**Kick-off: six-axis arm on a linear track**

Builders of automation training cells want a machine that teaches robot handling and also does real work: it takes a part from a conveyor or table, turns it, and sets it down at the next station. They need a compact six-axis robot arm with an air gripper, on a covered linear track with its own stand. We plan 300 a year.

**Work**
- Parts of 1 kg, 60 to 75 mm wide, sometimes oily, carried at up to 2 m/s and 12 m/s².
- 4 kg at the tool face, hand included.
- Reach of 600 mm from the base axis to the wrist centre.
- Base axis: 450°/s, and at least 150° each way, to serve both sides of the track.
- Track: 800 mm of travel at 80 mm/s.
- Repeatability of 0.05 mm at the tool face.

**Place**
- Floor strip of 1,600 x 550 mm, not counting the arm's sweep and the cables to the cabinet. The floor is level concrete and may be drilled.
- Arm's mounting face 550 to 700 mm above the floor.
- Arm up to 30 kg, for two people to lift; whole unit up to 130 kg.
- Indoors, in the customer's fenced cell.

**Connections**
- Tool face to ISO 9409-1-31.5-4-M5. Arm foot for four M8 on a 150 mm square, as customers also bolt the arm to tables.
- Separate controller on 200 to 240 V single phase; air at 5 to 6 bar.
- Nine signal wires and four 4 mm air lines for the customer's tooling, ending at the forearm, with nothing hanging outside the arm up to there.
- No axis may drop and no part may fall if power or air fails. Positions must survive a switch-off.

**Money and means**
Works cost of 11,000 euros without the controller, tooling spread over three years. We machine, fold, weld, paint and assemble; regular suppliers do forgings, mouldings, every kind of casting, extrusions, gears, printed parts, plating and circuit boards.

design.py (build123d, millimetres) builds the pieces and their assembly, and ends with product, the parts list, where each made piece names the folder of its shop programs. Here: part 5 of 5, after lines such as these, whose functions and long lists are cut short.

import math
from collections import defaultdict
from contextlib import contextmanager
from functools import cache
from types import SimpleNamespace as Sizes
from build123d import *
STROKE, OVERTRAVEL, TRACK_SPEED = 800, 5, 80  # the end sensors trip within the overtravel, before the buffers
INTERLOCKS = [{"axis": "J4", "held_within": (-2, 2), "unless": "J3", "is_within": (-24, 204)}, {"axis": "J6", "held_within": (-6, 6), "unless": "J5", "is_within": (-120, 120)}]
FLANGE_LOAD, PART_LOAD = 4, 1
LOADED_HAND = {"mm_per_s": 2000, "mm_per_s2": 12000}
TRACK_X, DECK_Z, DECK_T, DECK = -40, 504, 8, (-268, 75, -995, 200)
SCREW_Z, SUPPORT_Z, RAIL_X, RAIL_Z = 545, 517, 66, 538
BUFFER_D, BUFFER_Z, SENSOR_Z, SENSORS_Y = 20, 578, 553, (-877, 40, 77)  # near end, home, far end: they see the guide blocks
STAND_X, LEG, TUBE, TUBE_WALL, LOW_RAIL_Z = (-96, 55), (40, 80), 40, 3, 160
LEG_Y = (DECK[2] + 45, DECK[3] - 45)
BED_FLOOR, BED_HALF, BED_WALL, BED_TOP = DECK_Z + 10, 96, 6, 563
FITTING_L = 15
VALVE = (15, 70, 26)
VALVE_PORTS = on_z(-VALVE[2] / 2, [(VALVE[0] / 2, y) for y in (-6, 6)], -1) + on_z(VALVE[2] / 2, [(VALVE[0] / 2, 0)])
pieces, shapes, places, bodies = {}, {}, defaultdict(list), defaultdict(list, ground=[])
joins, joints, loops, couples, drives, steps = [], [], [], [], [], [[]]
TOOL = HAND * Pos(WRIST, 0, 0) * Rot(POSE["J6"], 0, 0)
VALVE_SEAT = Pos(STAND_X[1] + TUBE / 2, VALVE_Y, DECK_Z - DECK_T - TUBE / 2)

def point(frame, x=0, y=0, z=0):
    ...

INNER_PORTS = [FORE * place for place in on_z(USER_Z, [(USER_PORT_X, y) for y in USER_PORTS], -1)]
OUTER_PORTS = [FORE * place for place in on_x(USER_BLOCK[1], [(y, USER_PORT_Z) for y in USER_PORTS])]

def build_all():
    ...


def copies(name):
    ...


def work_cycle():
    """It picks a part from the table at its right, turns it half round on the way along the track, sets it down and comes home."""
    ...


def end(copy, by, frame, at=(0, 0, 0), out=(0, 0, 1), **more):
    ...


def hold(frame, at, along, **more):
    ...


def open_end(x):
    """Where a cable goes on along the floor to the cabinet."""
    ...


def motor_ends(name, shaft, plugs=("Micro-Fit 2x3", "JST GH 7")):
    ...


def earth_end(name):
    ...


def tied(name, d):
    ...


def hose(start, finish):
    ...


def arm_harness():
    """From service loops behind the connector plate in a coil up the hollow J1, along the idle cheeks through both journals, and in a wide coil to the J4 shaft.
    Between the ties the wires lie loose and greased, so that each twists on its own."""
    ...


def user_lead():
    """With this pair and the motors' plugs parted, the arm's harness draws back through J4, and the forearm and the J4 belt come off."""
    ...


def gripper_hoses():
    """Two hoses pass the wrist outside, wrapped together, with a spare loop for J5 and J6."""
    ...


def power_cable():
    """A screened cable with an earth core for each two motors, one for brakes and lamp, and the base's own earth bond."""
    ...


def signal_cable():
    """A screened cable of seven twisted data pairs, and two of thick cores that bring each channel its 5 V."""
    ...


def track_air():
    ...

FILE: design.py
def track_leads():
    """The leads of sensors and valve are tied along the stand's low rail, the motor's down its far leg and round the cross rail; all leave on the floor."""
    side, x = TRACK_X + BED_HALF, STAND_X[1] + TUBE / 2 + 4
    ends = motor_ends("motor", "spindle", ("lead", "lead")) | {
        "valve coil": end("Valve-1", "lead", VALVE_SEAT, (VALVE[0] / 2, VALVE[1] / 2 + 30, 3), (0, 1, 0)),
        "valve inlet": end("Check fitting-1", "fitting", VALVE_SEAT * VALVE_PORTS[2], (0, 0, FITTING_L)),
        "cabinet": open_end(x), "driver": open_end(-110), "stand earth": earth_end("stand earth"),
        **{f"sensor {n}": end(f"Track sensor-{n}", "lead", Location(), (side + 30, y, SENSOR_Z), (1, 0, 0)) for n, y in enumerate(SENSORS_Y, 1)},
    }
    holds = {f"rail tie {n}": hold(Location(), (x, y, LOW_RAIL_Z), (0, 1, 0), tie="Low rail-2") for n, y in enumerate((-840, -560, -280, 60), 1)}
    holds |= {"near leg": tied("near leg", 3), "far leg": tied("far leg", 6)}
    holds |= {"motor fork": hold(Location(), (55, 250, SCREW_Z), (1, 0, 0)), "motor leg": tied("motor leg", 13),
              "cross tie": hold(Location(), (-25, LEG_Y[1] + 41, LOW_RAIL_Z), (-1, 0, 0), tie="Cross rail-4")}
    runs = [
        ["sensor 1", 168, [side + 44, -886, 530], "near leg", 325, [x, -915, 200], "rail tie 1", 282, "rail tie 2", 282, "rail tie 3", 342, "rail tie 4"],
        {"via": ["rail tie 4", 330, [x + 6, 190, 110], "cabinet"], "cover": "braid"},
        ["sensor 2", 185, [side + 44, 52, 530], "far leg"],
        ["sensor 3", 168, [side + 44, 86, 530], "far leg", 345, [x, 95, 330], [x, 20, 210], "rail tie 4"],
        ["valve coil", 385, [x, -38, 450], [x, -10, 210], "rail tie 4"],
        ["valve inlet", 535, [x + 6, -158, 532], [x + 8, -188, 490], [x, -150, 260], [x, -20, 168], "rail tie 4"],
        ["motor power", 83, "motor fork"],
        ["motor encoder", 83, "motor fork"],
        ["stand earth", 105, [10, 222, 516], [24, 246, 536], "motor fork"],
        {"via": ["motor fork", 280, [104, 246, 520], [102, 228, 450], [66, 208, 400], "motor leg", 240, [40, 201, 200], "cross tie", 290, [-95, 215, 100], "driver"], "cover": "braid"},
    ]
    kinds = {"motor power": ("6x0.5 screened cable", 7.5, "driver"), "motor encoder": ("6x0.14 screened cable", 5, "driver"), "valve coil": ("3x0.25 cable", 3.8, "cabinet"),
             **{f"sensor {n}": ("3x0.14 cable", 3, "cabinet") for n in (1, 2, 3)}}
    cables = [{"kind": kind, "d": d, "from": start, "to": finish} for start, (kind, d, finish) in kinds.items()]
    return {"name": "Track leads", "ends": ends, "holds": holds, "runs": runs, "wires": [["PE", "driver.1", "stand earth.1", "2.5 mm2 green-yellow"]], "cables": [*cables, hose("cabinet", "valve inlet")]}


def harnesses():
    return [arm_harness(), user_lead(), gripper_hoses(), track_air(), track_leads(), power_cable(), signal_cable()]


if __name__ == "__main__":
    build_all()
    assembly = Compound(children=[
        *copies("Deck"),  # Deck
        *copies("Leg"),  # Leg
        *copies("Top rail"),  # Top rail
        *copies("Cross rail"),  # Cross rail
        *copies("Low rail"),  # Low rail
        *copies("Foot bar"),  # Foot bar
        *copies("Bed"),  # Bed
        *copies("Nut bracket"),  # Nut bracket
        *copies("Saddle"),  # Saddle
        *copies("Near end plate"),  # Near end plate
        *copies("Handle"),  # Handle
        *copies("Motor end plate"),  # Motor end plate
        *copies("Track cover"),  # Track cover
        *copies("Riser"),  # Riser
        *copies("Short tray"),  # Short tray
        *copies("Long tray"),  # Long tray
        *copies("Robot plate"),  # Robot plate
        *copies("Base"),  # Base
        *copies("J1 flange"),  # J1 flange
        *copies("J1 motor plate"),  # J1 motor plate
        *copies("Large motor pulley"),  # Large motor pulley
        *copies("Pulley flange"),  # Pulley flange
        *copies("Shoulder"),  # Shoulder
        *copies("J1 sleeve"),  # J1 sleeve
        *copies("Gyro block"),  # Gyro block
        *copies("Gyro board"),  # Gyro board
        *copies("Pulley 48T"),  # Pulley 48T
        *copies("Upper arm"),  # Upper arm
        *copies("J2 seal ring"),  # J2 seal ring
        *copies("Hollow journal"),  # Hollow journal
        *copies("J2 motor plate"),  # J2 motor plate
        *copies("Elbow housing"),  # Elbow housing
        *copies("Pulley 39T"),  # Pulley 39T
        *copies("Small motor plate"),  # Small motor plate
        *copies("Small motor pulley"),  # Small motor pulley
        *copies("Elbow bottom cover"),  # Elbow bottom cover
        *copies("Elbow cable bracket"),  # Elbow cable bracket
        *copies("J3 seal ring"),  # J3 seal ring
        *copies("Pulley 42T"),  # Pulley 42T
        *copies("Forearm"),  # Forearm
        *copies("J4 shaft"),  # J4 shaft
        *copies("Wrist housing"),  # Wrist housing
        *copies("Mitre gear"),  # Mitre gear
        *copies("Tool flange"),  # Tool flange
        *copies("J5 seal ring"),  # J5 seal ring
        *copies("Wrist pulley"),  # Wrist pulley
        *copies("Pinion cartridge"),  # Pinion cartridge
        *copies("Mitre pinion"),  # Mitre pinion
        *copies("Wrist motor plate"),  # Wrist motor plate
        *copies("User block"),  # User block
        *copies("Connector plate"),  # Connector plate
        *copies("Battery board"),  # Battery board
        *copies("Base bottom cover"),  # Base bottom cover
        *copies("Base cable bracket"),  # Base cable bracket
        *copies("Base lid"),  # Base lid
        *copies("Shoulder rear cover"),  # Shoulder rear cover
        *copies("Elbow rear cover"),  # Elbow rear cover
        *copies("Shoulder cover"),  # Shoulder cover
        *copies("Upper arm cover"),  # Upper arm cover
        *copies("Forearm cover"),  # Forearm cover
        *copies("Gripper adapter"),  # Gripper adapter
        *copies("Pillar"),  # Pillar
        *copies("Palm plate"),  # Palm plate
        *copies("Work rest"),  # Work rest
        *copies("Jaw plate"),  # Jaw plate
        *copies("Finger"),  # Finger
        *copies("Finger pad"),  # Finger pad
        *copies("J1 striker"),  # J1 striker
        *copies("J4 cable guide"),  # J4 cable guide
        *copies("Levelling foot"),  # Levelling foot
        *copies("Nut M12"),  # Nut M12
        *copies("Profile rail"),  # Profile rail
        *copies("Guide block"),  # Guide block
        *copies("Ball screw"),  # Ball screw
        *copies("Ball nut"),  # Ball nut
        *copies("Fixed support rings"),  # Fixed support rings
        *copies("Fixed support"),  # Fixed support
        *copies("Floating support rings"),  # Floating support rings
        *copies("Floating support"),  # Floating support
        *copies("Lock nut"),  # Lock nut
        *copies("Coupling"),  # Coupling
        *copies("Buffer"),  # Buffer
        *copies("Servo 400 W stator"),  # Servo 400 W stator
        *copies("Servo 400 W rotor"),  # Servo 400 W rotor
        *copies("Servo 400 W brake"),  # Servo 400 W brake
        *copies("Servo 400 W encoder"),  # Servo 400 W encoder
        *copies("Track sensor"),  # Track sensor
        *copies("Chain fixed end"),  # Chain fixed end
        *copies("Tie mount"),  # Tie mount
        *copies("Grommet"),  # Grommet
        *copies("Lock washer M4"),  # Lock washer M4
        *copies("Tie base"),  # Tie base
        *copies("Valve"),  # Valve
        *copies("Push fitting"),  # Push fitting
        *copies("Dowel 6x20"),  # Dowel 6x20
        *copies("Chain moving end"),  # Chain moving end
        *copies("Stop bolt"),  # Stop bolt
        *copies("Lip seal 40"),  # Lip seal 40
        *copies("Stop pad"),  # Stop pad
        *copies("O ring 91"),  # O ring 91
        *copies("Size 25 flexspline"),  # Size 25 flexspline
        *copies("Size 25 circular spline"),  # Size 25 circular spline
        *copies("Size 25 wave generator"),  # Size 25 wave generator
        *copies("J1 belt"),  # J1 belt
        *copies("Bearing 6810 outer ring"),  # Bearing 6810 outer ring
        *copies("Bearing 6810 inner ring"),  # Bearing 6810 inner ring
        *copies("J2 belt"),  # J2 belt
        *copies("Stop bumper"),  # Stop bumper
        *copies("O ring 63"),  # O ring 63
        *copies("Size 17 flexspline"),  # Size 17 flexspline
        *copies("Size 17 circular spline"),  # Size 17 circular spline
        *copies("Size 17 wave generator"),  # Size 17 wave generator
        *copies("Lip seal 32"),  # Lip seal 32
        *copies("Servo 50 W stator"),  # Servo 50 W stator
        *copies("Servo 50 W rotor"),  # Servo 50 W rotor
        *copies("Servo 50 W brake"),  # Servo 50 W brake
        *copies("Servo 50 W encoder"),  # Servo 50 W encoder
        *copies("J4 belt"),  # J4 belt
        *copies("Lamp"),  # Lamp
        *copies("Lamp nut"),  # Lamp nut
        *copies("Servo 150 W stator"),  # Servo 150 W stator
        *copies("Servo 150 W rotor"),  # Servo 150 W rotor
        *copies("Servo 150 W brake"),  # Servo 150 W brake
        *copies("Servo 150 W encoder"),  # Servo 150 W encoder
        *copies("J3 belt"),  # J3 belt
        *copies("Cable bush"),  # Cable bush
        *copies("Blanking plug"),  # Blanking plug
        *copies("Bearing 6805 outer ring"),  # Bearing 6805 outer ring
        *copies("Bearing 6805 inner ring"),  # Bearing 6805 inner ring
        *copies("Size 11 flexspline"),  # Size 11 flexspline
        *copies("Size 11 circular spline"),  # Size 11 circular spline
        *copies("Size 11 wave generator"),  # Size 11 wave generator
        *copies("Lip seal 18"),  # Lip seal 18
        *copies("Bearing 688 outer ring"),  # Bearing 688 outer ring
        *copies("Bearing 688 inner ring"),  # Bearing 688 inner ring
        *copies("Shim"),  # Shim
        *copies("J5 belt"),  # J5 belt
        *copies("J6 belt"),  # J6 belt
        *copies("User socket"),  # User socket
        *copies("Jack post"),  # Jack post
        *copies("Standoff"),  # Standoff
        *copies("Power socket"),  # Power socket
        *copies("Signal socket"),  # Signal socket
        *copies("Lock washer M3"),  # Lock washer M3
        *copies("Bulkhead union"),  # Bulkhead union
        *copies("Bulkhead nut"),  # Bulkhead nut
        *copies("Washer M8"),  # Washer M8
        *copies("Dowel 5x12"),  # Dowel 5x12
        *copies("Gripper body"),  # Gripper body
        *copies("Gripper jaw"),  # Gripper jaw
        *copies("Gripper pinion"),  # Gripper pinion
        *copies("Speed controller"),  # Speed controller
        *copies("Chain link"),  # Chain link
        *copies("Power plug"),  # Power plug
        *copies("Signal plug"),  # Signal plug
        *copies("Floor anchor"),  # Floor anchor
        *copies("Washer M12"),  # Washer M12
        *copies("Dowel 5x16"),  # Dowel 5x16
        *copies("Dowel 6x40"),  # Dowel 6x40
        *copies("Servo 400 W IP65 stator"),  # Servo 400 W IP65 stator
        *copies("Servo 400 W IP65 rotor"),  # Servo 400 W IP65 rotor
        *copies("Servo 400 W IP65 brake"),  # Servo 400 W IP65 brake
        *copies("Servo 400 W IP65 encoder"),  # Servo 400 W IP65 encoder
        *copies("Check fitting"),  # Check fitting
        *copies("J1 stop post"),  # J1 stop post
        *copies("Stop sleeve"),  # Stop sleeve
        *copies("Key 5x5x12"),  # Key 5x5x12
        *copies("Wear sleeve 40"),  # Wear sleeve 40
        *copies("Key 3x3x8"),  # Key 3x3x8
        *copies("Wear sleeve 32"),  # Wear sleeve 32
        *copies("J3 stop pin"),  # J3 stop pin
        *copies("Wear sleeve 18"),  # Wear sleeve 18
        *copies("Screw M6x16"),  # Screw M6x16
        *copies("Screw M5x16"),  # Screw M5x16
        *copies("Screw M6x20"),  # Screw M6x20
        *copies("Screw M6x50"),  # Screw M6x50
        *copies("Screw M5x20"),  # Screw M5x20
        *copies("Screw M5x25"),  # Screw M5x25
        *copies("Black screw M5x20"),  # Black screw M5x20
        *copies("Screw M4x16"),  # Screw M4x16
        *copies("Black screw M5x10"),  # Black screw M5x10
        *copies("Button screw M3x8"),  # Button screw M3x8
        *copies("Button screw M5x12"),  # Button screw M5x12
        *copies("Button screw M3x5"),  # Button screw M3x5
        *copies("Screw M4x8"),  # Screw M4x8
        *copies("Screw M3x20"),  # Screw M3x20
        *copies("Screw M6x45"),  # Screw M6x45
        *copies("Hex bolt M6x20"),  # Hex bolt M6x20
        *copies("Button screw M4x10"),  # Button screw M4x10
        *copies("Set screw M4x5"),  # Set screw M4x5
        *copies("Screw M4x10"),  # Screw M4x10
        *copies("Screw M4x25"),  # Screw M4x25
        *copies("Screw M2.5x10"),  # Screw M2.5x10
        *copies("Screw M3x30"),  # Screw M3x30
        *copies("Screw M4x18"),  # Screw M4x18
        *copies("Screw M3x18"),  # Screw M3x18
        *copies("Screw M3x16"),  # Screw M3x16
        *copies("Screw M3x25"),  # Screw M3x25
        *copies("Set screw M3x6"),  # Set screw M3x6
        *copies("Button screw M3x6"),  # Button screw M3x6
        *copies("Screw M3x12"),  # Screw M3x12
        *copies("Screw M2.5x14"),  # Screw M2.5x14
        *copies("Screw M3x10"),  # Screw M3x10
        *copies("Button screw M3x12"),  # Button screw M3x12
        *copies("Screw M2.5x20"),  # Screw M2.5x20
        *copies("Screw M3x8"),  # Screw M3x8
        *copies("Screw M3x5"),  # Screw M3x5
        *copies("Screw M3x6"),  # Screw M3x6
        *copies("Screw M8x35"),  # Screw M8x35
        *copies("Screw M5x14"),  # Screw M5x14
        *copies("Screw M5x10"),  # Screw M5x10
        *copies("Screw M5x45"),  # Screw M5x45
        *copies("Button screw M5x16"),  # Button screw M5x16
        *copies("Countersunk screw M5x12"),  # Countersunk screw M5x12
        *copies("Button screw M4x5"),  # Button screw M4x5
        *copies("Countersunk screw M5x20"),  # Countersunk screw M5x20
        *copies("Black screw M4x10"),  # Black screw M4x10
    ])
    product = {
        "name": "Six-axis robot arm on a linear track",
        "yearly": 300,
        "pieces": pieces,
        "bodies": bodies,
        "joins": joins,
        "joints": joints,
        "loops": loops,
        "couples": couples,
        # The urethane stops of J1 to J3 touch up to a degree beyond the ranges, which are the controller's; J4 to J6 have none
        "stops": [{"joint": "track", "at": -STROKE - OVERTRAVEL, "between": ["Saddle-1", "Buffer-1"]}, {"joint": "track", "at": OVERTRAVEL, "between": ["Saddle-1", "Buffer-3"]}],
        "drives": drives,
        "tools": [{"on": "Tool flange-1", "at": point(TOOL), "payload_kg": FLANGE_LOAD}],
        "harnesses": harnesses(),
        "order": steps[0],
        "show": work_cycle(),
        "digs": [f"Floor anchor-{n}" for n in range(1, 5)],
        # The arm weighs 27 kg; gripper (1.3), track with chain (27) and stand (57) are estimates
        "spec": {"grams": 112000, "mates": [["Tool flange-1", "PCD 31.5"], ["Base-1", "holes 150"]], "interlocks": INTERLOCKS, "kg_in_jaws": PART_LOAD, "loaded_hand": LOADED_HAND,
                 "flows": [{"of": "air", "bar": 6, "in": point(inner, z=4), "out": point(outer, z=4), "bore": 1.5} for inner, outer in zip(INNER_PORTS, OUTER_PORTS)]},
    }
